We need a plug-in exhaust fan module for our next 1U network switch. Three to five sit side by side in the rear and draw air through from the front. When one fails, a technician swaps it by hand, gloves on, no tools, with the switch running, so leave 12 mm clear for a finger. Plan on 60,000 a year. We're a stamping and moulding shop; the line does clips and screws, but no welding or hand soldering.

Each module has to carry off 60 W with the air warming 15 K at most, non-stop in a 40 °C room, on 12 V and no more than 12 W. The switch sets its speed, reads it back and reads the module's identity. A 5 mm ball mustn't get in from the aisle, the bay's mouth has to stay screened against radio noise, and plastics must be UL 94 V-0. People will yank it with 80 N while it's still fastened, and it has to fit and work afterwards. Keep it under 100 g and within 20 mm of the rear panel's face.

The switch is fixed, all in mm. Bays repeat every 55. Each is 41.3 wide and 41.6 high, with 1 x 30° lead-ins at the mouth. From 49 in, a rail 1 wide on each side has its underside 8.5 above the floor. The socket is a Samtec MECF-08-01-NP-L-DV for 1.6 cards, on the bay's centreline, slot middle 4.2 above the floor, mouth 55.8 in from the panel's outer face. It takes 11 N to mate, 19 N at the peak. Two pointed 2 mm guide pins, 21 apart and level with the slot, stand 5.5 out from its mouth. Seen from outside, 23.7 left of the centreline, the panel has an M3 thread 30.5 above the bay's floor and a pip for a 1.6 hole at 11.2.

## Design

Sizes are in mm: x from the bay's centreline, y from the module's front face into the bay, z up from its underside.

## What the heat and the hands ask for

- **Air:** 60 W / (1005 J/kgK x 15 K x 1.13 kg/m³) = 3.5 l/s, against whatever resistance the switch has.
- **Pull:** 80 N outward with the M3 screw still tight. The screw sits 23.7 off the centreline, so the load passes through a one-sided ear.
- **Mating:** up to 19 N on the card, pushing it back toward the aisle.
- **Live swap:** the card must find its socket blind, behind a fan.

The program's spec keeps a margin over these figures: 70 W, a 45 °C room, 100 N on the handle and 30 N on the card.

## A 40 mm fan in a 41.3 mm bay

The bay's section points to the standard 40 mm fan. The question is what can go round it.

| Choice | At the brief's limits | Verdict |
|---|---|---|
| Closed steel box round a 40 fan | 40 + 2 x 0.76 = 41.52 wide, bay 41.3; two sides and a top add 3 x 41 x 52 x 0.76 mm³ x 0.00785 g/mm³ = 38 g, making 124 g | Does not fit, too heavy |
| Closed box, 35 fan | Sweeps (35/40)² = 77% of the area | Gives away air |
| Open carrier, the fan's frame as its own wall | 41.0 wide, 86 g | Chosen |
| 28 deep fan | Moves the board back by 8; 4.9 is left before the card's tongue, and the board needs 12.9 | No room |
| 20 deep fan | Fits as drawn | Chosen |
| Pull on the screw's knob | 80 N x 23.7 = 1.9 N m, which cocks the module in its bay | Loses |
| Fixed grip on the centreline | Straight pull | Chosen |
| Board screwed down | The contacts take whatever misalignment the guides leave | Loses |
| Floating board | The socket places the card | Chosen |

The fan is 40 x 40 x 20, 12 V, 10.8 W, 18,000 rpm, with ball bearings because it never stops. It gives 9 l/s in free air and 330 Pa shut off. Its outlet is at y 11 and its inlet at y 31. The board lies flat, just above the floor, behind it, because the socket is flat and low.

## One blank for floor, grille and ear

The shop doesn't weld, so the carrier is a single folded blank: 0.76 steel, with floor, grille, ear, flanges and two rear guides. Steel also carries the switch's screen across the bay's mouth, except for the gap round the carrier.

The grille has 60 square holes of 3.8 at a pitch of 4.75. The webs are 0.95, wider than the sheet is thick, so they can be pierced. About 63% of the field is open. Four cells stay blank as seats for the handle.

Four lugs hold the fan, two from the top flange and two lanced out of the floor. Each has a tapped M3 collar with 1.66 of thread, because the lugs have no room for nuts. Tightening to 0.3 N m gives 0.3 / (0.2 x 0.003) = 500 N a screw.

The guides are 8.2 high and run 0.3 under the rails, which keep the nose down.

## Taking the yank

The handle is a U standing on the grille near its top and bottom folds. Each foot takes 40 N through a screw driven from behind. The bar is 2.4 thick and about 6.1 wide, and spans 28.4 between stiff legs: 80 x 28.4 / 8 = 284 N mm over 5.9 mm³, about 48 MPa. Moist PA6-GF30 breaks near 100 at 23 °C, so it holds there; the V0 grade's strength in exhaust air of 55 °C has to be confirmed.

From the handle the force crosses the grille to the ear. The screw lies 3.2 outside the carrier's side, so the ear bends there with at least 80 x 3.2 = 256 N mm. Flat 0.76 sheet is weak there. A toe of the left wall therefore stands 0.05 behind the sheet, from z 22 to 38.5, and the ear leans on it.

The panel screw is captive and sprung. At rest its tip is 0.6 deep in the 0.76 sheet. Pushed in by 3.6, it reaches 3.4 into the panel's thread. Its 7.5 knob turns by finger.

## Lining up a card nobody can see

1. The bay's lead-ins and rails bring the nose roughly into place.
2. Two funnels in the base catch the guide pins. Their mouths are 3.1 wide and 4.9 high; their bores are 2.3, leaving 0.15 each side of a pin.
3. The card's cut corners and 0.5 x 45° bevels enter the socket. The board floats 0.5 to each side and 0.25 up and down.

The order holds: when the card meets the socket, 6.9 of travel remains and the pins' tips are already 2.5 past the start of their 2 long bores. The ear then stops on the panel. With the board pushed back through its 0.2 of end play, the card stands 6.7 deep in a slot I take as 7.

Ribs in the base stop the board's wings. Each sees 9.5 N, up to 1.6 from the side wall when the board has floated aside: 9.5 x 1.6 / 0.70 mm³ = 22 MPa, even if the floor gives no help. PC-ABS yields near 55.

## Air over the board

The cover starts 0.4 behind the fan's guard, and its roof over the board is about 9 high. Left flat, it would shade about a fifth of the open inlet round the fan's hub. A round trough in its roof drops to z 2.0, within 0.1 of the bottom of the inlet, and ends in a wall leaning 20° from the vertical.

## Pieces

| Piece | Material | Process | What it asks of the shape |
|---|---|---|---|
| Carrier | DC01 steel 0.76, zinc plated | Progressive die | One thickness, reliefs at bends, collars for threads |
| Guard | DC01 steel 0.76, zinc plated | Blanking die | Flat, webs of 1.0, wider than the sheet is thick |
| Handle | PA6-GF30 V0 | Injection moulding | Tapered legs, cored pilot holes |
| Base | PC-ABS V0 | Injection moulding, one slide | Funnels along the slide, floor open in front of the hooks |
| Cover | PC-ABS V0 | Injection moulding | Walls near 1.1, windows formed by pins |
| Board | FR4 1.6 | Etched, placed, reflowed | Bevelled edge |

60,000 a year justifies dies and moulds. Bought: the fan with four sleeved leads, the captive panel screw, a 1.2 pitch header and plug, M3 x 25 fan screws with a locking patch, and size 2 thread-forming screws. The plug replaces hand soldering. The board is to carry a fuse, a soft start and the identity memory, none of them drawn yet, and to pass speed control and speed signal through.

## Order of assembly

1. Flare the panel screw into the ear.
2. Screw on the handle, before the fan hides its screws.
3. Set the fan against the lugs, drop the guard in behind it, over the leads, and screw both to the lugs.
4. Slide the base in from the rear, under the leads.
5. Lay in the board, plug in the fan, press the sleeve into the base's fork.
6. Snap on the cover, then drive two screws from below through floor and base into its bosses.

## Check against the brief

| Target | Verdict |
|---|---|
| 60 W at 15 K | To be tested: 3.5 l/s needed, 9 l/s free, switch's resistance unknown |
| 12 W | Not shown yet: the fan's rated 10.8 W leaves 1.2 W; the board's draw and the fan's peak have to be worked out |
| Non-stop at 40 °C | To be tested |
| Speed and identity, live swap | Missed as it stands: the board's circuit, the places of its parts and the socket's pin order have to be worked out, then tested on the switch |
| No tools, gloves on | No tools: met, one finger screw. Turning its 7.5 knob in gloves: to be tested |
| 12 for a finger | Met: 13.6 between grille and bar |
| 5 mm ball | Met: 3.8 openings |
| Radio screening | To be tested; no contact springs bridge the gap round the carrier yet, and if it leaks they must be added |
| V-0 | Specified for moulded parts and fan; the moulded grades must be listed for it at walls near 1, and the leads and their sleeve must be ordered to it |
| 80 N while fastened | To be tested; estimated set 0.04 at 100 N |
| 100 g | Met by estimate: 86 g |
| 20 beyond the panel | Met: 16.8 |
| Bays every 55 | Met: 48.3 over the knob and its float |
| Bay 41.3 x 41.6 | Met as drawn: 41.0 x 41.3, so the folds may add 0.3 at most |
| Socket, pins, rails, panel thread and pip | Positions match at rest; the tail's lift in mating to be settled, socket's slot depth and lead-in to be checked |
| No welding or hand soldering | Met: screws, clips, a flared panel screw, a reflowed header and a plug |
| 60,000 a year | Processes suit it; not costed |

Limits and open points:

- With the screw only started, a 100 N pull may leave the ear bent by about 0.4. This stays open: the buyer must say whether "fastened" covers it, and if so the ear must be stiffened.
- The M3 collars are short. I estimate they strip near 2.4 kN, against 500 N of preload; a torque test has to confirm it.
- The carrier's side edges stand 0.5 proud of the fan and would catch on a bay without lead-ins; this one has them.
- The floor's tail lifts when the card mates, by an estimated 0.17 at 11 N, so 0.29 at the 19 N peak. The pins leave only 0.15 and the board 0.25: the tail must be stiffened, or the load on pins and contacts worked out.
- The socket's slot depth must be checked against its maker's drawing. So must its lead-in: tilted in its play, the card's tip can stand 0.65 off the middle, and the bevel takes 0.5. If the lead-in doesn't cover the rest, the board's play in height must shrink.
- On a very fast pull, the board may not switch off before the 12 V contacts part. It needs a shorter sense contact that parts first, its length worked out from the switch-off time.

## Fingers at the open inlet

The fan coasts after it is pulled, and its blades turn only 1.3 inside the inlet. A guard therefore lies across it, a flat plate of the carrier's sheet under the heads of the fan's screws.

Its slots are 3.7 wide. A fingertip of 4 radius sinks 4 - √(4² - 1.85²) = 0.5 into them, and the blades turn 2.0 below the guard's outer face. Pushed with 20 N in the middle, the plate gives by less than 0.1; the hub is 0.6 away.

The guard weighs 5.5 g, and the cover and base give up 0.8 of their length to it. It leaves about 80% of the fan's throat round the hub open. What that costs in air has to show in the test at 60 W.

design.py (build123d, millimetres) builds the pieces and their assembly, and ends with product, the parts list, where each made piece names the folder of its shop programs. Its other words: bodies: what moves as one, the first standing still; joins: how the copies of a body hold; joints: a tree, each at 0 in the pose drawn; stops: copies that meet at the end of a range; cables: drawn only; order: each copy with the way it comes from, and how far; show: about six seconds of the product at work; set: formed after fitting; hosted: borne by the machine named in part_of; part_of: the larger machine; yearly: how many are made in a year; spec: the ratings, loads, sizes and flows of such a product; tools: tool points with their payload.

FILE: design.py
"""Hot-swap fan module, 40 mm: x across the grille, y from the grille into the bay, z up."""

import math

from build123d import *


VOLTS, WATTS, RPM = 12, 10.8, 18000

# Carrier; it slides in the maker's own bay, whose rails run 0.3 over the two guides and whose mouth has lead-ins of 1 x 30 degrees
T, BEND_R, K_FACTOR, RELIEF = 0.76, 0.4, 0.38, 0.4  # sheet and bends
RO = T + BEND_R
ALLOWANCE = math.pi / 2 * (BEND_R + K_FACTOR * T)
WIDTH, HEIGHT, LENGTH = 41, 41.3, 63.5
AXIS_Z, FAN_Y = 21, 11  # the fan's axis and its outlet face
FLAT_X, BOX_Y = WIDTH / 2 - RO, FAN_Y - RO  # where the side bends and the lugs' bends begin
CELL, CELL_PITCH, CELLS, CELL_R, FIELD_R = 3.8, 4.75, 8, 0.3, 2
FIELD = (CELLS - 1) * CELL_PITCH + CELL
GRILLE_Z = 20.8  # 0.2 low, to keep one thickness from the top bend
EAR_X, EAR_R, ROOT_R, THUMB_X, THUMB_Z, PIP_Z, PIP_D = -27, 1, 0.35, -23.7, 30.5, 11.2, 1.6
EAR_HOLE, EAR_SINK = 4.4, 5.1
SIDE_DEPTH, SIDE_R = 10.2, 1
WALL_Y, WALL_H = 1.8, 20.5  # left wall: one half from the top, one from the floor
TOE_Y, TOE_Z = T + 0.05, (22, 38.5)  # the upper half's toe backs the ear against a pull of 100 N on the handle
LIP_X, LIP_Y, LIP_H = FLAT_X - T - 0.1, (2.9, 8.4), 4.5  # two lips inside the right flange
FOLD_X = LIP_X - RELIEF  # where the grille's two long bends end
FLOOR_X, GUIDE_Y, GUIDE_H, GUIDE_R = 19.7, 48.3, 8.2, 1.5
TOP_LUG_X, FLOOR_LUG_X, LUG_END, LUG_CORNER = (12, LIP_X), (13.4, LIP_X), 2.9, 1.4
M3_COLLAR = 0.9  # height of the lugs' tapped collars: 3.3 pitches of thread with the sheet

# Handle
REACH, ROOT_W, GRIP_W, LEG, BAR = 16, 8.6, 5.9, 4.2, 2.4
HANDLE_R, FINGER_R, EDGE_R, LEG_DRAFT = 5, 3, 0.4, 2
HANDLE_PITCH, HANDLE_HOLE, PILOT, PILOT_DEPTH = 32.8, 2.4, 1.65, 6.8  # two screws from behind

# Fan, bought balanced and tested: the standard 40 mm face, four holes on a 32 square; heights count from the outlet
FAN, FAN_DEPTH, FAN_R, FAN_PITCH, FAN_HOLE = 40, 20, 3.2, 32, 3.5
FLANGE, POST, DUCT_R, CONE_R, CONE_Z = 2.5, 6.6, 19.9, 21.3, 7
THROAT_R, MOUTH_R, MOUTH_FLAT, VANES, VANE_T, VANE_DEPTH, VANE_ARC = 18.8, 19.6, 19.1, 7, 1, 5, 14
STRUT_W, GROOVE, LEAD_ANGLE, LEAD_R, LEAD_X, LEAD_D, LOOM_D = 4.4, 2.3, 60, 6, 11, 0.7, 2  # four leads in one sleeve
HUB_R, HUB_Z, BLADE_Z, TIP_R = 10.5, (5.5, 19.4), (7, 18.2), 18.35  # impeller
BLADES, BLADE_ARC, CAMBER, BLADE_ROOT, BLADE_TIP = 5, 60, 0.3, 1.7, 1.1
FAN_LOW, FAN_HIGH = AXIS_Z - FAN_PITCH / 2, AXIS_Z + FAN_PITCH / 2
GUARD_SLOTS, GUARD_WEB = [(15.1, 18.8), (10.4, 14.1)], 1  # finger guard on the inlet, of the carrier's sheet: radii of its slots, the outer ring first

# Captive panel screw, ISO M3 x 0.5, bought with its spring and keeper inside; heights count outward from the ear
SLEEVE_D, KNOB_D, BAND_D, KNOB_Z, FLUTE_Z = 5, 7.5, 6.9, (5.6, 14.1), 7.5
FLUTES, FLUTE_DEPTH, KNOB_EDGE, CAP_D = 20, 0.25, 0.4, 5.2
CROSS_L, CROSS_W, CROSS_DEPTH = 3.8, 0.9, 1.6
THREAD_D, THREAD_PITCH, TIP_Z, TRAVEL, SCREW_FLOAT, SPIGOT_D, SLEEVE_H = 3, 0.5, -0.6, 3.6, 0.3, 4.3, 6.7

# Cover and base; heights count from the carrier's underside
WALL, SKIRT, DRAFT = 1.05, 1.15, 0.6
FRONT_Y, WING_Y, SEAM_Y, SHOULDER_Y, NOSE_Y, REAR_Y = 32.2, 35.8, 45.5, 48.1, 55.4, 63.9
COVER_X, NOSE_X, COVER_Z, SEAM_STEP, REAR_Z, SKIRT_Z, SKIRT_R, FIN_Z = 20.1, 13.6, 9.15, 0.15, 8.6, 3.3, 1.5, 13.9
SCOOP_R, SCOOP_Z, SCOOP_Y, SCOOP_LEAN, SCOOP_BLEND = 19.9, 21.9, 39.8, 20, 3  # a round trough that runs out in a ramp
HEADS_X, HEADS_Y, FIN_HOLLOW_Z = (12.9, 15.8), 34.5, 10.9  # room for the fan's lower screws
NOTCH, NOTCH_X = (1.1, 0.7), (7.6, 10.2)
EYE_X, EYE_Z, EYE_RAMP, EYE_R, EYE_AT, EYE_HOLE = (-19.3, -12.2), 10.2, (56.6, 59), 3, (-16, 59.7), (4.5, 5.4)
HOOK_X, HOOK_Y, WINDOW, HOOK_W, HOOK_Z = 9.1, 49.6, (3.2, 2.1), 2.8, 8.9
BARB, BARB_Z, CATCH_Z, CATCH_T, HOOK_TOP, HOOK_OPENING = 0.5, 8, 7.9, 0.9, 0.6, (3.8, 1.7)
KEY_Y, KEY, KEY_PLAY = 43, (1.2, 1.5), 0.12
CATCH_Y = HOOK_Y - WINDOW[1] / 2 + BARB + 0.05  # a hook's front, just behind the cover's ledge
ROOT_Y = CATCH_Y + 0.07
BASE_X, BASE_INSET, BASE_WALL, FOOT_AT, FOOT_D = 18.7, 0.6, 1.15, (17.4, 50.2), 2.4
BASE_NOTCH, FORK_AT, FORK_GAP, FORK_H = (9.5, 38.8), (14, 37.2), 1.7, 2.4  # room for the scoop; a fork that grips the sleeve of the leads
HOUSING_SCREWS = [(-13.7, 48.9), (13.7, 48.9)]  # from below; they clamp the base between the floor and the cover's bosses
BOSS_D, BASE_HOLE, BASE_SINK, FLOOR_HOLE, FLOOR_SINK = 4, 2.2, 3, 2.8, 3.9

# Board: its tongue has the card pattern of the Samtec MECF-08-01-NP-L-DV socket (2 x 8 at 1.27, cards of 1.6, no key)
BOARD_T, BOARD_Z, FLOAT, LIFT, END_PLAY = 1.6, 3.4, 0.5, 0.25, 0.2  # it floats each way, by FLOAT across and by LIFT in height
WING_X, WING, HEAD_X, HEAD_Y, STEM_X = BASE_X - BASE_WALL - FLOAT, (40.6, 44.9), 11, 48.5, 7
TONGUE_X, TONGUE_Y, TONGUE_L, TONGUE_CORNER, BEVEL, BEVEL_DEPTH = 11.91 / 2, LENGTH, 10, 1, 45, 0.5
TAB_X, TAB_Y, STEM_Y = 8.1, 51, TONGUE_Y - TONGUE_L  # two tabs behind the hooks ride between the rear ribs, clear of the board's parts
POCKET_Y = STEM_Y - END_PLAY  # base and cover leave the whole tongue free, also when mating has pushed it back
LEDGES = [(15.3, 15.3 + WALL, WING[0] - 0.5, WING[1] + 0.5), (6.6, 8, POCKET_Y - WALL, POCKET_Y)]  # the base's ribs under the board, and the cover's over it
HEADER_AT, HEADER, PLUG, PLUG_PITCH = (8.1, 44.6), (4.5, 6.6, 1.55), (3.7, 5.4, 1.2), 1.2  # Molex Pico-EZmate, 4 ways
CARD_Z, SLOT_FLOOR, SLOT_TOP = BOARD_Z + BOARD_T / 2, BOARD_Z - LIFT, BOARD_Z + BOARD_T + LIFT

# Two funnels take the switch's pointed guide pins of 2, which stand 5.5 beyond the socket's mouth and are in their bores before the card meets it
FUNNEL_X, FUNNEL, FUNNEL_DEPTH, FUNNEL_BORE, BLOCK_X, BLOCK_Y = 10.5, (3.1, 4.9), 3.4, 2.3, 8, 58.5

FLOOR = (Align.CENTER, Align.CENTER, Align.MIN)


def slope(degrees):
    return math.tan(math.radians(degrees))


def mirrored(points):
    """A whole outline from its right half."""
    return points + [(-x, y) for x, y in reversed(points)]


def between(x0, x1, y0, y1):
    (x0, x1), (y0, y1) = sorted((x0, x1)), sorted((y0, y1))
    return [(x0, y0), (x1, y0), (x1, y1), (x0, y1)]


def unfolded(height):
    """The flat length of a flange, from the start of its bend."""
    return ALLOWANCE + height - RO


def flange(start, end, up, height, radius=0, cut=0):
    """A right-angle bend along a panel's edge, which has the panel on its left, and the leg that rises from it."""
    start, end = Vector(start), Vector(end)
    width = (end - start).length
    with BuildPart() as leaf:
        with BuildSketch(Plane.YZ):
            with Locations((0, RO)):
                Circle(RO)
                Circle(BEND_R, mode=Mode.SUBTRACT)
            Rectangle(RO, RO, align=Align.MIN, mode=Mode.INTERSECT)
        extrude(amount=width)
        if height > RO:
            with BuildSketch(Plane.XZ.offset(-RO)) as leg:
                Polygon(*between(0, width, RO, height), align=None)
                if radius:
                    fillet(leg.vertices().group_by(Axis.Y)[-1], radius)
                if cut:
                    chamfer(leg.vertices().group_by(Axis.Y)[-1], cut)
            extrude(amount=T)
    return Plane(end, x_dir=start - end, z_dir=up) * leaf.part


def grille_cells():
    """Middles of the holes; the handle's legs stand on four blank cells."""
    last = CELLS - 1
    return [((i - last / 2) * CELL_PITCH, (k - last / 2) * CELL_PITCH) for i in range(CELLS) for k in range(CELLS)
            if not (k in (0, last) and abs(i - last / 2) < 1)]


def floor_edge():
    """The floor's right edge, between the reliefs of the box and of the guide."""
    front, rear = BOX_Y + 2 * RELIEF, GUIDE_Y - 2 * RELIEF
    return [(FLAT_X, front), (FLOOR_X, front), (FLOOR_X, rear), (FLAT_X, rear)]


def make_carrier():
    up, down, back = (0, 0, 1), (0, 0, -1), (0, 1, 0)
    flanges = [
        flange((-FLAT_X, RO, 0), (FOLD_X, RO, 0), up, RO),  # floor to grille
        flange((FOLD_X, RO, HEIGHT), (-FLAT_X, RO, HEIGHT), down, RO),  # top to grille
        flange((FLAT_X, 0, HEIGHT - RO), (FLAT_X, 0, RO), back, SIDE_DEPTH, SIDE_R),  # right flange
        flange((LIP_X, LIP_Y[0], 0), (LIP_X, LIP_Y[1], 0), up, LIP_H, SIDE_R),  # its two lips
        flange((LIP_X, BOX_Y, HEIGHT), (LIP_X, LIP_Y[0], HEIGHT), down, LIP_H, SIDE_R),
        flange((-FLAT_X, BOX_Y, 0), (-FLAT_X, WALL_Y, 0), up, WALL_H, RELIEF),  # left wall
        flange((-FLAT_X, WALL_Y, HEIGHT), (-FLAT_X, BOX_Y, HEIGHT), down, WALL_H, RELIEF),
        flange((FLAT_X, GUIDE_Y, 0), (FLAT_X, LENGTH, 0), up, GUIDE_H, GUIDE_R),  # rear guides
        flange((-FLAT_X, LENGTH, 0), (-FLAT_X, GUIDE_Y, 0), up, GUIDE_H, GUIDE_R),
    ]
    for side in (1, -1):  # the fan's four lugs
        x0, x1 = sorted(side * x for x in TOP_LUG_X)
        flanges.append(flange((x0, BOX_Y, HEIGHT), (x1, BOX_Y, HEIGHT), down, HEIGHT - FAN_HIGH + LUG_END, LUG_CORNER))
        x0, x1 = sorted(side * x for x in FLOOR_LUG_X)
        flanges.append(flange((x1, BOX_Y, 0), (x0, BOX_Y, 0), up, FAN_LOW + LUG_END, cut=LUG_CORNER))
    front, floor_y = [(-FLAT_X, RO), (FOLD_X, RO), (FOLD_X, LIP_Y[0]), (LIP_X, LIP_Y[0])], LIP_Y[1] + 2 * RELIEF
    with BuildPart() as carrier:
        with BuildSketch():  # floor
            Polygon(*front, (LIP_X, floor_y), (FLAT_X, floor_y), *mirrored([*floor_edge(), (FLAT_X, LENGTH)]), align=None)
            with BuildSketch(mode=Mode.SUBTRACT) as lances:  # where the lower lugs come from
                Polygon(*between(*FLOOR_LUG_X, BOX_Y, BOX_Y + unfolded(FAN_LOW + LUG_END)), align=None)
                chamfer(lances.vertices().group_by(Axis.Y)[-1], LUG_CORNER)
                mirror(about=Plane.YZ)
        extrude(amount=T)
        with BuildSketch(Plane.XY.offset(HEIGHT - T)):  # top flange
            Polygon(*front, (LIP_X, BOX_Y), (-FLAT_X, BOX_Y), align=None)
        extrude(amount=T)
        with BuildSketch(Plane.XZ) as face:  # grille and ear
            Polygon(*between(-FLAT_X, FLAT_X, RO, HEIGHT - RO), align=None)
            Polygon(*between(EAR_X, 0, RO + RELIEF, HEIGHT - RO - RELIEF), align=None)
            tip, root = face.vertices().group_by(Axis.X)[:2]
            fillet(tip, EAR_R)
            fillet(root.sort_by(Axis.Y)[1:3], ROOT_R)
            with BuildSketch(mode=Mode.SUBTRACT), Locations((0, GRILLE_Z)):
                with Locations(grille_cells()):
                    RectangleRounded(CELL, CELL, CELL_R)
                RectangleRounded(FIELD, FIELD, FIELD_R, mode=Mode.INTERSECT)
            with Locations((0, GRILLE_Z)), GridLocations(0, HANDLE_PITCH, 1, 2):
                Circle(HANDLE_HOLE / 2, mode=Mode.SUBTRACT)
            with Locations((THUMB_X, PIP_Z)):
                Circle(PIP_D / 2, mode=Mode.SUBTRACT)
        extrude(amount=-T)
        with Locations(Plane((THUMB_X, T, THUMB_Z), z_dir=back)):
            CounterSinkHole(EAR_HOLE / 2, EAR_SINK / 2, T, 90)
        add(flanges)
        with BuildSketch(Plane.YZ.offset(-WIDTH / 2)):  # toe
            Polygon(*between(TOE_Y, WALL_Y, *TOE_Z), align=None)
        extrude(amount=T)
        with Locations(Plane((0, FAN_Y, AXIS_Z), (1, 0, 0), (0, -1, 0))), GridLocations(FAN_PITCH, FAN_PITCH, 2, 2):  # M3 collars
            Cylinder((3 + T) / 2, T + M3_COLLAR, align=FLOOR)
            Cylinder(3 / 2, T + M3_COLLAR, align=FLOOR, mode=Mode.SUBTRACT)
        with Locations([Plane(at, z_dir=down) for at in HOUSING_SCREWS]):
            CounterSinkHole(FLOOR_HOLE / 2, FLOOR_SINK / 2, T, 90)
    return carrier.part


def finger_room():
    inner, room = FIELD / 2 - LEG, REACH - BAR
    with BuildSketch(Plane.YZ) as opening:
        Polygon(*mirrored([(inner, 0), (inner - room * slope(DRAFT), room)]), align=None)
        fillet(opening.vertices().group_by(Axis.Y)[-1], FINGER_R)
    return opening.sketch


def handle_outside():
    with BuildPart() as bow:
        with BuildSketch(Plane.YZ) as side:
            Polygon(*mirrored([(FIELD / 2, 0), (FIELD / 2 - REACH * slope(LEG_DRAFT), REACH)]), align=None)
            fillet(side.vertices().group_by(Axis.Y)[-1], HANDLE_R)
        extrude(amount=ROOT_W, both=True)
        with BuildSketch(Plane.XZ):
            Polygon(*mirrored([(ROOT_W / 2, 0), (GRIP_W / 2, REACH)]), align=None)
        extrude(amount=FIELD, both=True, mode=Mode.INTERSECT)
        fillet([e for f in bow.faces() if abs(f.normal_at().X) > 0.9 for e in f.edges() if e.center().Z > 0.1], EDGE_R)
    return bow.part


def make_handle():
    """Stands on z = 0, its length along y."""
    with BuildPart() as handle:
        add(handle_outside())
        extrude(finger_room(), ROOT_W, both=True, mode=Mode.SUBTRACT)
        with GridLocations(0, HANDLE_PITCH, 1, 2):
            Cylinder(PILOT / 2, PILOT_DEPTH, align=FLOOR, mode=Mode.SUBTRACT)
    return handle.part


def make_fan_frame():
    """The outlet lies on z = 0, and +y is down in the module. Curved vanes and the leads' strut carry the motor."""
    far, inlet_z, strut = FAN * 0.75, FAN_DEPTH - FLANGE, Plane.XY.rotated((0, 0, LEAD_ANGLE))
    with BuildPart() as pockets:
        with BuildSketch(Plane.XZ):
            Polygon((CONE_R, FLANGE), (far, FLANGE), (far, inlet_z), (DUCT_R, inlet_z), (DUCT_R, CONE_Z), align=None)
        revolve(axis=Axis.Z)
        with PolarLocations(0, 2, 45, 180):
            Box(3 * far, POST, FAN_DEPTH, align=FLOOR, mode=Mode.SUBTRACT)
    with BuildPart() as vane:
        for along in (0, 0.5, 1):
            with BuildSketch(strut.offset(along * VANE_DEPTH).rotated((0, 0, -VANE_ARC * along**2))):
                Polygon(*between(HUB_R - 1, CONE_R, -VANE_T / 2, VANE_T / 2), align=None)
        loft()
    with BuildPart() as duct:
        with BuildSketch(Plane.XZ):
            Polygon((HUB_R, 0), (MOUTH_R, 0), (THROAT_R, VANE_DEPTH), (THROAT_R, inlet_z), (MOUTH_R, FAN_DEPTH), (0, FAN_DEPTH),
                    (0, VANE_DEPTH), (HUB_R, VANE_DEPTH), align=None)
        revolve(axis=Axis.Z)
        Box(2 * MOUTH_FLAT, 2 * MOUTH_FLAT, FAN_DEPTH, align=FLOOR, mode=Mode.INTERSECT)
        with Locations(PolarLocations(0, VANES).locations[1:]):
            add(vane.part, mode=Mode.SUBTRACT)
        with BuildSketch(strut):
            Polygon(*between(0, CONE_R, -STRUT_W / 2, STRUT_W / 2), align=None)
        extrude(amount=VANE_DEPTH, mode=Mode.SUBTRACT)
    with BuildPart() as frame:
        with BuildSketch():
            RectangleRounded(FAN, FAN, FAN_R)
            with Locations((LEAD_X, FAN / 2)):  # the leads' notch
                Rectangle(GROOVE, 2 * GROOVE, mode=Mode.SUBTRACT)
            with GridLocations(FAN_PITCH, FAN_PITCH, 2, 2):
                Circle(FAN_HOLE / 2, mode=Mode.SUBTRACT)
        extrude(amount=FAN_DEPTH)
        add([pockets.part, duct.part], mode=Mode.SUBTRACT)
        with BuildSketch(strut):  # the leads' groove
            Polygon(*between(LEAD_R, CONE_R, -GROOVE / 2, GROOVE / 2), align=None)
        extrude(amount=GROOVE + 0.7, mode=Mode.SUBTRACT)
        with BuildSketch(strut), Locations((HUB_R, 0), (THROAT_R - 1, 0)):  # two keepers across it
            Rectangle(1.5, STRUT_W)
        extrude(amount=0.7)
    return frame.part


def make_guard():
    """Lies on the fan's inlet, +y down as in the frame; its notch is open below, to drop in over the leads."""
    with BuildPart() as guard:
        with BuildSketch():
            RectangleRounded(FAN, FAN, FAN_R)
            with Locations((LEAD_X, FAN / 2)):
                Rectangle(GROOVE + 1, 2 * GROOVE, mode=Mode.SUBTRACT)
            with GridLocations(FAN_PITCH, FAN_PITCH, 2, 2):
                Circle(FAN_HOLE / 2, mode=Mode.SUBTRACT)
            with BuildSketch(mode=Mode.SUBTRACT):
                for inner, outer in GUARD_SLOTS:
                    Circle(outer)
                    Circle(inner, mode=Mode.SUBTRACT)
                with PolarLocations(0, 4, 0, 180):  # eight spokes
                    Rectangle(FAN, GUARD_WEB, mode=Mode.SUBTRACT)
        extrude(amount=T)
    return guard.part


def make_impeller():
    """The fan's rotor; its magnet, shaft and ball bearings lie in the hub."""
    (foot, top), (trailing, leading), root, tip = HUB_Z, BLADE_Z, HUB_R - 0.7, TIP_R + 0.5
    with BuildPart() as blade:
        for along, full in ((0, 0.6), (0.25, 0.9), (0.5, 1), (0.75, 0.9), (1, 0.6)):
            z = trailing + (leading - trailing) * along * (1 + CAMBER * (1 - along))
            a, b = full * BLADE_ROOT / 2, full * BLADE_TIP / 2
            with BuildSketch(Plane.XZ.rotated((0, 0, along * BLADE_ARC))):
                Polygon((root, z - a), (tip, z - b), (tip, z + b), (root, z + a), align=None)
        loft()
        Cylinder(TIP_R, FAN_DEPTH, align=FLOOR, mode=Mode.INTERSECT)
    with BuildPart() as impeller:
        with Locations((0, 0, foot)):
            Cylinder(HUB_R, top - foot, align=FLOOR)
        fillet(impeller.edges().sort_by(Axis.Z)[-1], 0.5)
        with PolarLocations(0, BLADES, 5):
            add(blade.part)
    return impeller.part


def make_ferrule():
    """The panel screw's sleeve, flared into the ear's countersink."""
    bore, spigot, sink = THREAD_D / 2 + SCREW_FLOAT, SPIGOT_D / 2, EAR_SINK / 2
    neck = sink - spigot - T
    with BuildPart() as ferrule:
        with BuildSketch(Plane.XZ):
            Polygon((bore, neck), (bore + sink - spigot, -T), (sink, -T), (spigot, neck), (spigot, 0), (SLEEVE_D / 2, 0),
                    (SLEEVE_D / 2, SLEEVE_H), (bore, SLEEVE_H), align=None)
        revolve(axis=Axis.Z)
    return ferrule.part

def make_captive_screw():
    """The panel screw and its fluted knob; the head lands on the sleeve."""
    shank, bore, band, rim, cap = THREAD_D / 2, SLEEVE_D / 2 + SCREW_FLOAT, BAND_D / 2, KNOB_D / 2 + 0.1, CAP_D / 2
    (foot, top), head_z = KNOB_Z, SLEEVE_H + TRAVEL
    tooth = ((0.12, 0), (0.62, 0), (0.8, FLUTE_DEPTH), (0.94, FLUTE_DEPTH))
    with BuildPart() as screw:
        with BuildSketch(Plane.XZ) as section:
            Polygon((0, TIP_Z), (shank - 0.35, TIP_Z), (shank, TIP_Z + 0.4), (shank, head_z), (bore, head_z), (bore, foot), (band, foot),
                    (band, FLUTE_Z - rim + band), (rim, FLUTE_Z), (rim, top - KNOB_EDGE - 0.1), (KNOB_D / 2 - KNOB_EDGE, top),
                    (cap, top), (cap, top - 0.2), (cap - 0.2, top), (CROSS_W, top), (0, top - CROSS_DEPTH), align=None)
            fillet(section.vertices().filter_by_position(Axis.Y, foot - 0.1, foot + 0.1).sort_by(Axis.X)[-1], 0.6)
        revolve(axis=Axis.Z)
        with BuildSketch():
            Polygon(*[Vector(KNOB_D / 2 - depth, 0).rotate(Axis.Z, (k + part) * 360 / FLUTES) for k in range(FLUTES) for part, depth in tooth], align=None)
        extrude(amount=top, both=True, mode=Mode.INTERSECT)
        with BuildSketch(Plane.XY.offset(top)), PolarLocations(0, 2, 0, 180):
            Rectangle(CROSS_L, CROSS_W)
        extrude(amount=-CROSS_DEPTH, mode=Mode.SUBTRACT)
    return screw.part


def under_roof(drop):
    """All that lies more than drop below the cover's top, which falls behind the seam."""
    far, fall = 90, (COVER_Z - REAR_Z) / (REAR_Y - SEAM_Y)
    with BuildPart() as room:
        with BuildSketch(Plane.YZ):
            Polygon((0, -20), (far, -20), (far, COVER_Z - fall * (far - SEAM_Y) - drop), (SEAM_Y, COVER_Z - drop), (0, COVER_Z - drop), align=None)
        extrude(amount=WIDTH, both=True)
    return room.part


def key(play):
    """A key of the cover, which sets it along the base's wall."""
    length, depth = KEY
    with BuildPart() as tooth:
        with BuildSketch(Plane((BASE_X - BASE_WALL - 2 * play, KEY_Y, COVER_Z - WALL), (0, 1, 0), (1, 0, 0))):
            Polygon(*mirrored([(length / 2 - 0.15, -depth - 2 * play), (length / 2 + play, -depth + 0.4), (length / 2 + play, WALL / 2)]), align=None)
        extrude(amount=BASE_WALL + WALL / 2)
        mirror(about=Plane.YZ)
    return tooth.part

def ledges():
    with BuildSketch() as ribs:
        for ledge in LEDGES:
            Polygon(*between(*ledge), align=None)
        mirror(about=Plane.YZ)
    return ribs.sketch


def scoop(grow):
    """The air's way down to the fan's inlet, grown all round."""
    ramp = Plane((0, SCOOP_Y, COVER_Z + SEAM_STEP), z_dir=(0, 1, -slope(SCOOP_LEAN))).offset(grow)
    with BuildPart() as trough:
        with BuildSketch(Plane((0, 0, SCOOP_Z), (0, 0, 1), (0, 1, 0))):
            Circle(SCOOP_R + grow)
        extrude(amount=REAR_Y)
        split(bisect_by=ramp, keep=Keep.BOTTOM)
        fillet(trough.faces().sort_by(Axis.Y)[-1].edges(), SCOOP_BLEND + grow)
    return trough.part


def fin_hollow():
    """The room between the scoop and the skirts, under the fins."""
    with BuildPart() as room:
        with BuildSketch(Plane.XY.offset(COVER_Z - WALL)):
            Polygon(*between(SKIRT - COVER_X, COVER_X - SKIRT, 0, WING_Y + 0.3 - WALL), align=None)
        extrude(amount=FIN_HOLLOW_Z - COVER_Z + WALL, taper=1)
    return room.part


def make_cover():
    eaves, skirt = Plane.XY.offset(COVER_Z - WALL), COVER_X - SKIRT
    with BuildSketch() as plan:
        Polygon((COVER_X, WING_Y), (COVER_X, SHOULDER_Y), (NOSE_X, NOSE_Y), (NOSE_X, REAR_Y), (EYE_X[0], REAR_Y), (EYE_X[0], SHOULDER_Y),
                (-COVER_X, SHOULDER_Y - 0.3), (-COVER_X, WING_Y), align=None)
        left, right = plan.vertices().group_by(Axis.Y)[-1].sort_by(Axis.X)
        fillet(left, EYE_R)
        fillet(right, 0.5)
        with Locations([(side * x, REAR_Y) for side in (1, -1) for x in NOTCH_X]):
            Rectangle(NOTCH[0], 2 * NOTCH[1], mode=Mode.SUBTRACT)
        with Locations(EYE_AT):
            RectangleRounded(*EYE_HOLE, 1.4, mode=Mode.SUBTRACT)
    with BuildPart() as eye:
        with BuildSketch(Plane.YZ.offset(EYE_X[1])) as ramp:
            Polygon((EYE_RAMP[0] - 1, REAR_Z - 0.8), (REAR_Y + 1, REAR_Z - 0.8), (REAR_Y + 1, EYE_Z), (EYE_RAMP[1], EYE_Z), align=None)
            fillet(ramp.vertices().group_by(Axis.Y)[-1].sort_by(Axis.X)[0], 2)
        extrude(amount=-COVER_X / 2)
        fillet(eye.edges().group_by(Axis.X)[-1].filter_by(lambda e: e.center().Y < REAR_Y and e.center().Z > REAR_Z), 0.7)
    with BuildPart() as trough:
        add(scoop(WALL))
        with BuildSketch():
            Polygon(*between(-COVER_X, COVER_X, FRONT_Y, SEAM_Y), align=None)
        extrude(amount=COVER_Z - WALL, mode=Mode.INTERSECT)
    with BuildPart() as fins:
        with BuildSketch(eaves):
            Polygon(*between(-COVER_X, COVER_X, FRONT_Y, WING_Y + 0.3), align=None)
        extrude(amount=FIN_Z - eaves.origin.Z, taper=0.5)
        fillet(fins.edges().group_by(Axis.Z)[-1].sort_by(Axis.Y)[-1], 1)
        add(fin_hollow() - scoop(WALL), mode=Mode.SUBTRACT)
    with BuildPart() as cover:
        add([under_roof(0), eye.part])
        with BuildSketch(Plane.XY.offset(COVER_Z)):  # before the seam the roof stands a little higher
            Polygon(*between(-COVER_X, COVER_X, WING_Y, SEAM_Y), align=None)
        extrude(amount=SEAM_STEP)
        extrude(plan.sketch, FIN_Z, mode=Mode.INTERSECT)
        add(under_roof(WALL), mode=Mode.SUBTRACT)
        with BuildSketch(eaves):  # skirts
            Polygon(*between(skirt, COVER_X, FRONT_Y, SHOULDER_Y - 0.3), align=None)
            mirror(about=Plane.YZ)
        extrude(amount=SKIRT_Z - eaves.origin.Z, taper=0.5)
        fillet(cover.edges().group_by(Axis.Z)[0].group_by(Axis.Y)[-1], SKIRT_R)
        add([fins.part, trough.part, key(0)])
        add(scoop(0), mode=Mode.SUBTRACT)
        with BuildSketch():
            Polygon(*between(*HEADS_X, 0, HEADS_Y), align=None)
            mirror(about=Plane.YZ)
        extrude(amount=FIN_Z, mode=Mode.SUBTRACT)
        with BuildSketch(Plane.XY.offset(SLOT_TOP)):
            add(ledges())
        extrude(amount=REAR_Z - WALL / 3 - SLOT_TOP, taper=-0.5)
        with Locations([(x, y, T + WALL) for x, y in HOUSING_SCREWS]):
            Cone(BOSS_D / 2, BOSS_D / 2 + 0.1, REAR_Z - T - WALL, align=FLOOR)
            Cylinder(PILOT / 2, REAR_Z - T - 2 * WALL, align=FLOOR, mode=Mode.SUBTRACT)
        with Locations((HOOK_X, HOOK_Y, CATCH_Z), (-HOOK_X, HOOK_Y, CATCH_Z)):
            with Locations((0, BARB - WINDOW[1] / 2, -CATCH_T)):  # the ledge that a hook catches
                Box(HOOK_OPENING[0], BARB + WALL, 1.5 * WALL, align=(Align.CENTER, Align.MAX, Align.MIN))
            Box(*WINDOW, 2 * WALL, align=FLOOR, mode=Mode.SUBTRACT)
    return cover.part


def base_outline(inset, front):
    """The right edge of the base, front to rear; its shoulder runs parallel to the cover's."""
    rise = (NOSE_Y - SHOULDER_Y) / (COVER_X - NOSE_X)
    side, nose = min(BASE_X, BASE_X + BASE_INSET - inset), NOSE_X - inset
    shoulder = NOSE_Y - inset * (math.hypot(1, rise) - rise)
    return [(side, front), (side, shoulder - rise * (side - nose)), (nose, shoulder), (nose, REAR_Y)]


def funnels():
    bore = FUNNEL_BORE, FUNNEL_BORE
    with BuildPart() as funnel:
        for y, size, draft in ((REAR_Y, FUNNEL, 0), (REAR_Y - FUNNEL_DEPTH, bore, 0.04), (BLOCK_Y, bore, 0)):
            with BuildSketch(Plane.XZ.offset(-y)), Locations((FUNNEL_X, CARD_Z)):
                Rectangle(size[0] + draft, size[1] + draft)
        loft(ruled=True)
        mirror(about=Plane.YZ)
    return funnel.part


def hook():
    """Its head is bevelled behind, to pass the window while the arm is sprung."""
    floor, tip = T + WALL, CATCH_Y - BARB
    with BuildPart() as arm:
        with BuildSketch(Plane.YZ):
            Polygon((ROOT_Y, floor), (ROOT_Y + WALL + 0.4, floor), (ROOT_Y + WALL, floor + 0.5), (CATCH_Y + 1, BARB_Z),
                    (CATCH_Y + HOOK_TOP, HOOK_Z), (CATCH_Y, HOOK_Z), (tip, BARB_Z + 0.25), (tip, BARB_Z), (CATCH_Y, BARB_Z), align=None)
        extrude(amount=HOOK_W, both=True)
        with BuildSketch(Plane.XZ):
            Polygon(*mirrored([(HOOK_W / 2 + HOOK_Z * slope(DRAFT), 0), (HOOK_W / 2, HOOK_Z)]), align=None)
        extrude(amount=-REAR_Y, mode=Mode.INTERSECT)
    return arm.part


def make_base():
    floor_z = T + WALL
    floor = Plane.XY.offset(floor_z)
    outer, inner = base_outline(BASE_INSET, WING_Y), base_outline(BASE_INSET + BASE_WALL, WING_Y)
    with BuildPart() as base:
        with BuildSketch(floor):  # side walls and the funnels' blocks, up to the cover
            Polygon(*outer, (BLOCK_X, REAR_Y), (BLOCK_X, BLOCK_Y), (inner[-1][0], BLOCK_Y), *inner[-2::-1], align=None)
            mirror(about=Plane.YZ)
        extrude(amount=COVER_Z - floor_z, taper=0.5)
        add(under_roof(WALL), mode=Mode.INTERSECT)
        add(key(KEY_PLAY), mode=Mode.SUBTRACT)
        with BuildSketch(floor):  # open in front for the scoop, and behind for the switch's socket
            Polygon(*mirrored([BASE_NOTCH, (BASE_NOTCH[0], HEADS_Y), (HEADS_X[0], HEADS_Y), (HEADS_X[0], FRONT_Y), *base_outline(0, FRONT_Y),
                               (BLOCK_X, REAR_Y), (BLOCK_X, POCKET_Y)]), align=None)
            with Locations(FOOT_AT):
                Circle(FOOT_D / 2)
        extrude(amount=-WALL)
        add(funnels(), mode=Mode.SUBTRACT)
        with BuildSketch(floor):
            add(ledges())
        extrude(amount=SLOT_FLOOR - floor_z)
        with BuildSketch(floor):  # the board's wings slide between these ribs, which take the mating force
            for y, way in zip(WING, (-1, 1)):
                Polygon(*between(LEDGES[0][0], BASE_X - BASE_WALL / 2, y + way * END_PLAY, y + way * (END_PLAY + BASE_WALL)), align=None)
            mirror(about=Plane.YZ)
        extrude(amount=BOARD_Z + BOARD_T - floor_z, taper=0.5)
        with Locations((*FORK_AT, floor_z)), GridLocations(FORK_GAP + WALL, 0, 2, 1):
            Box(WALL, 2, FORK_H, align=FLOOR)
        with Locations([Plane((x, y, T), z_dir=(0, 0, -1)) for x, y in HOUSING_SCREWS]):  # room for the heads, which reach through the sheet
            CounterSinkHole(BASE_HOLE / 2, BASE_SINK / 2, WALL, 90)
        with Locations((HOOK_X, 0), (-HOOK_X, 0)):
            add(hook())
            with Locations((0, ROOT_Y)):  # the barb is moulded through this opening
                Box(*HOOK_OPENING, floor_z, align=(Align.CENTER, Align.MAX, Align.MIN), mode=Mode.SUBTRACT)
    return base.part


def board_plan():
    with BuildSketch() as plan:
        Polygon(*mirrored([(WING_X, WING[0]), (WING_X, WING[1]), (HEAD_X, WING[1]), (HEAD_X, HEAD_Y), (STEM_X, HEAD_Y), (STEM_X, TAB_Y),
                           (TAB_X, TAB_Y), (TAB_X, STEM_Y), (TONGUE_X, STEM_Y), (TONGUE_X, TONGUE_Y)]), align=None)
        fillet(plan.vertices().sort_by(Axis.Y)[:-2], 0.5)
        chamfer(plan.vertices().group_by(Axis.Y)[-1], TONGUE_CORNER)
    return plan.sketch


def make_board():
    with BuildPart() as board:
        extrude(board_plan(), BOARD_T)
        with BuildSketch(Plane.YZ):  # the card edge's bevels
            for z, way in ((0, 1), (BOARD_T, -1)):
                Polygon((TONGUE_Y - BEVEL_DEPTH, z), (TONGUE_Y, z), (TONGUE_Y, z + way * BEVEL_DEPTH * slope(BEVEL)), align=None)
        extrude(amount=TONGUE_X, both=True, dir=(1, 0, 0), mode=Mode.SUBTRACT)
    return board.part


def make_fan_plug():
    """Lies where it sits in its header; the leads leave toward +x."""
    with BuildPart() as plug:
        with Locations((0, 0, HEADER[2] - PLUG[2])):
            Box(*PLUG, align=FLOOR)
    return plug.part


def make_fan_header():
    with BuildPart() as header:
        Box(*HEADER, align=FLOOR)
        with Locations((0, 0, HEADER[2] - PLUG[2])):  # it grips the plug's sides
            Box(PLUG[0], PLUG[1] - 0.04, PLUG[2], align=FLOOR, mode=Mode.SUBTRACT)
        with Locations((HEADER[0] / 2, 0, HEADER[2])):  # the leads' way out
            Box(HEADER[0], 3 * PLUG_PITCH + LEAD_D + 0.1, PLUG[2] + LEAD_D + 0.2, mode=Mode.SUBTRACT)
    return header.part


def make_screw(d, length, head_d, head_h, point):
    """A pan head screw with a cross recess; the head bears on z = 0."""
    with BuildPart() as screw:
        with BuildSketch(Plane.XZ) as section:
            Polygon((0, -length), (d / 2 - min(point, 0.4 * d), -length), (d / 2, point - length), (d / 2, 0), (head_d / 2, 0), (head_d / 2, head_h),
                    (0, head_h), align=None)
            fillet(section.vertices().group_by(Axis.Y)[-1].sort_by(Axis.X)[-1], head_h / 2)
        revolve(axis=Axis.Z)
        with BuildSketch(Plane.XY.offset(head_h)), PolarLocations(0, 2, 0, 180):
            Rectangle(d, d / 4)
        extrude(amount=-0.6 * head_h, mode=Mode.SUBTRACT)
    return screw.part


def make_housing_screw(d=2, length=6, head_d=3.8):
    """Countersunk and thread-forming; the top of its head lies on z = 0."""
    with BuildPart() as screw:
        with BuildSketch(Plane.XZ):
            Polygon((0, -length), (0.35 * d, -length), (d / 2, 0.6 - length), (d / 2, (d - head_d) / 2), (head_d / 2, 0), (0, 0), align=None)
        revolve(axis=Axis.Z)
        with BuildSketch(), PolarLocations(0, 2, 0, 180):
            Rectangle(0.9 * d, d / 4)
        extrude(amount=-0.4 * d, mode=Mode.SUBTRACT)
    return screw.part


def loom(shift=(0, 0, 0)):
    """The way of the leads' sleeve: out of the motor, along the strut, under the fan and the scoop, and through the base's fork."""
    out, back, low = Vector(1, 0, 0).rotate(Axis.Y, LEAD_ANGLE), (0, 1, 0), T + LOOM_D / 2 + 0.1
    strut = Vector(0, FAN_Y + 0.7 + GROOVE / 2, AXIS_Z)
    way = [(strut + out * LEAD_R, out), (strut + out * (THROAT_R + 1), out), ((LEAD_X, FAN_Y + CONE_Z - 2, low), back),
           ((LEAD_X, FAN_Y + FAN_DEPTH, low), back), ((LEAD_X + 1, FORK_AT[1] - 3.2, low + WALL), (1, 1, 0)),
           *[((FORK_AT[0], FORK_AT[1] + along, low + WALL), back) for along in (-1, 0.5)]]
    return [["carrier", list(Vector(at) + shift), list(heading)] for at, heading in way]


def lead(k):
    """One of the four leads: through the sleeve, over the board's wing, and in a slack bend to the plug."""
    shift, top = Vector(k // 2 - 0.5, 0, k % 2 - 0.5) * LEAD_D, BOARD_Z + BOARD_T
    over = Vector(FORK_AT[0], WING[0] + 0.4, SLOT_TOP + LEAD_D) + shift
    plug = [HEADER_AT[0] + PLUG[0] / 2, HEADER_AT[1] + (k - 1.5) * PLUG_PITCH, top + HEADER[2] - PLUG[2] / 2]
    return [*loom(shift), ["carrier", list(over), [0, 1, 0]], ["board", plug, [-1, 0, 0]]]


FAN_AT = Location((0, FAN_Y, AXIS_Z), (-90, 0, 0))
THUMB_AT = Location((THUMB_X, 0, THUMB_Z), (90, 0, 0))
PLUG_AT = Location((*HEADER_AT, BOARD_Z + BOARD_T))

if __name__ == "__main__":
    fan_screw = make_screw(3, 25, 5.6, 2.4, 0.35)  # the heads seat on the guard, with no neck under them
    handle_screw = make_screw(2, 6.5, 3.8, 1.66, 1.6)
    assembly = Compound(children=[
        Location() * make_carrier(),  # Carrier-1
        Location((0, 0, GRILLE_Z), (90, 0, 0)) * make_handle(),  # Handle-1
        *[Location((0, T, GRILLE_Z + side * HANDLE_PITCH / 2), (-90, 0, 0)) * handle_screw for side in (-1, 1)],  # Handle screw
        FAN_AT * make_fan_frame(),  # Fan frame-1
        FAN_AT * make_impeller(),  # Impeller-1
        FAN_AT * Pos(0, 0, FAN_DEPTH) * make_guard(),  # Guard-1
        *[FAN_AT * Pos(0, 0, FAN_DEPTH + T) * place * fan_screw for place in GridLocations(FAN_PITCH, FAN_PITCH, 2, 2)],  # Fan screw, thread lock
        THUMB_AT * make_ferrule(),  # Ferrule-1
        THUMB_AT * make_captive_screw(),  # Captive screw-1
        Location() * make_base(),  # Base-1
        Location((0, 0, BOARD_Z)) * make_board(),  # Board-1
        PLUG_AT * make_fan_header(),  # Fan header-1
        PLUG_AT * make_fan_plug(),  # Fan plug-1
        Location() * make_cover(),  # Cover-1
        *[Location((x, y, 0.05), (180, 0, 0)) * make_housing_screw() for x, y in HOUSING_SCREWS],  # Housing screw
    ])

FAN_UNIT = f"axial fan 40 x 40 x 20, {VOLTS} V {WATTS} W, {RPM} rpm, 19 CFM 330 Pa, ball bearings, balanced to G6.3, PWM and tacho, four sleeved leads"
PANEL_SCREW = f"captive panel screw M3, spring-loaded, flare-in, knurled knob {KNOB_D}, float {SCREW_FLOAT}"

product = {
    "name": "Hot-swap fan module, 40 mm",
    "yearly": 60000,
    "part_of": "network switch",
    "pieces": {
        "Carrier": {"folder": "carrier", "material": "steel DC01", "finish": "zinc steel"},
        "Handle": {"folder": "handle", "material": "PA6-GF30 V0", "finish": "#363636 plastic"},
        "Base": {"folder": "base", "material": "PC-ABS V0", "finish": "#303030 plastic"},
        "Cover": {"folder": "cover", "material": "PC-ABS V0", "finish": "#363636 plastic"},
        "Board": {"folder": "board", "material": "FR4", "finish": "black plastic"},
        "Guard": {"folder": "guard", "material": "steel DC01", "finish": "zinc steel"},
        "Fan frame": {"bought": FAN_UNIT, "material": "PBT-GF30 V0, with the wound stator", "finish": "#3a3a3a plastic", "grams": 24},
        "Impeller": {"bought": FAN_UNIT, "material": "PBT-GF30 V0, on a steel cup and magnet", "finish": "#303030 plastic", "grams": 10},
        "Ferrule": {"bought": PANEL_SCREW, "material": "stainless steel", "finish": "stainless steel", "grams": 0.6, "set": True},
        "Captive screw": {"bought": PANEL_SCREW, "material": "stainless steel", "finish": "nickel", "grams": 2.4, "hosted": True,
                          "threads": [{"male": True, "d": THREAD_D, "pitch": THREAD_PITCH, "from": [0, 0, TIP_Z], "to": [0, 0, SLEEVE_H]}]},
        "Fan header": {"bought": "wire-to-board header 1 x 4, 1.2 mm pitch, 2 A, Molex Pico-EZmate 78171-0004", "material": "LCP", "finish": "black plastic", "grams": 0.05},
        "Fan plug": {"bought": "crimp plug 1 x 4, 1.2 mm pitch, 2 A, Molex Pico-EZmate 78172-0004", "material": "LCP", "finish": "black plastic", "grams": 0.05},
        "Fan screw, thread lock": {"bought": "ISO7045 M3x25"},  # a nylon patch 2.5 to 4.5 from the tip lies in the collar; tightened to 0.3 N m
        "Handle screw": {"bought": "TAPPING 2x6.5"},
        "Housing screw": {"bought": "thread-forming screw for plastics 2 x 6, countersunk, cross recess", "material": "steel", "finish": "zinc steel", "grams": 0.15,
                          "threads": [{"male": True, "d": 2, "pitch": -0.8, "from": [0, 0, -1], "to": [0, 0, -6]}]},
    },
    "bodies": {"carrier": ["Carrier-1"], "rotor": ["Impeller-1"], "thumbscrew": ["Captive screw-1"], "board": ["Board-1", "Fan header-1", "Fan plug-1"]},
    "joins": [
        ["Ferrule-1", "Carrier-1", "stake"],  # flared
        ["Fan header-1", "Board-1", "solder"],
        ["Fan plug-1", "Fan header-1", "press"],  # its friction lock
        ["Cover-1", "Base-1", "snap"],
    ],
    "joints": [
        {"name": "fan", "type": "hinge", "on": "carrier", "moves": "rotor", "at": [0, FAN_Y, AXIS_Z], "axis": [0, 1, 0]},
        {"name": "thumbscrew", "type": "turn-slide", "on": "carrier", "moves": "thumbscrew", "at": [THUMB_X, 0, THUMB_Z], "axis": [0, 1, 0], "range": [0, TRAVEL]},
        # the switch's socket sets the board's place across and in height, and holds it there
        {"name": "float", "type": "slide", "on": "carrier", "moves": "board", "at": [0, sum(WING) / 2, BOARD_Z], "axis": [1, 0, 0], "range": [-FLOAT, FLOAT]},
    ],
    "stops": [
        {"joint": "thumbscrew.slide", "at": TRAVEL, "between": ["Captive screw-1", "Ferrule-1"]},
        *[{"joint": "float", "at": end, "between": ["Board-1", "Base-1"]} for end in (-FLOAT, FLOAT)],
    ],
    "cables": [*[{"d": LEAD_D, "finish": f"{colour} plastic", "through": lead(k)} for k, colour in enumerate(("black", "red", "yellow", "blue"))],  # ground, 12 V, tacho, PWM
               {"d": LOOM_D, "finish": "black plastic", "through": loom()}],
    "order": [
        {"put": ["Carrier-1"]},
        {"put": ["Ferrule-1", "Captive screw-1"], "from": [0, -1, 0], "travel": 10},
        {"put": ["Handle-1"], "from": [0, -1, 0], "travel": 20},
        {"put": ["Handle screw-1", "Handle screw-2"], "from": [0, 1, 0], "travel": 75},
        {"put": ["Fan frame-1", "Impeller-1"], "from": [0, 0, 1], "travel": 45},
        {"put": ["Guard-1"], "from": [0, 0, 1], "travel": 45},
        {"put": [f"Fan screw, thread lock-{k}" for k in (1, 2, 3, 4)], "from": [0, 1, 0], "travel": 60},
        {"put": ["Base-1"], "from": [0, 1, 0], "travel": 40},  # it slides in under the leads
        {"group": "board", "steps": [{"put": ["Board-1"]}, {"put": ["Fan header-1"], "from": [0, 0, 1], "travel": 10}]},
        {"put": ["@board"], "from": [0, 0, 1], "travel": 45},
        {"put": ["Fan plug-1"], "from": [0, 0, 1], "travel": 45},  # it comes crimped on the fan's leads, whose sleeve is pressed into the fork
        {"put": ["Cover-1"], "path": [[0, 0, 12], [0, 40, 0]]},
        {"put": ["Housing screw-1", "Housing screw-2"], "from": [0, 0, -1], "travel": 10},
    ],

    "show": [
        {"move": {"thumbscrew.slide": TRAVEL, "thumbscrew.turn": 360 * TRAVEL / THREAD_PITCH}, "seconds": 2},
        {"move": {"fan": 2160}, "seconds": 3, "steady": True},
        {"move": {"thumbscrew.slide": 0, "thumbscrew.turn": 0}, "seconds": 1.5},
    ],
    "spec": {
        "size": [47.5, 79.9, 41.3],
        "grams": 86,
        "volts": VOLTS,
        "watts": WATTS,
        "rpm": RPM,
        "ambient": 45,
        "mates": [["Fan frame-1", "fan 40"], ["Captive screw-1", "M3"]],
        "swap": {"pull": [0, -1, 0], "grip": "Handle-1", "release": "thumbscrew", "tools": False, "undo": ["Captive screw-1"]},
        "air": {"in": [0, 1, 0], "watts": 70, "rise": 15},
        "loads": [{"on": "Handle-1", "newtons": 100, "way": [0, -1, 0], "at": [0, BAR - REACH, GRILLE_Z]},
                  {"on": "Board-1", "newtons": 30, "way": [0, -1, 0], "at": [0, TONGUE_Y, BOARD_Z + BOARD_T / 2]}],
    },
}
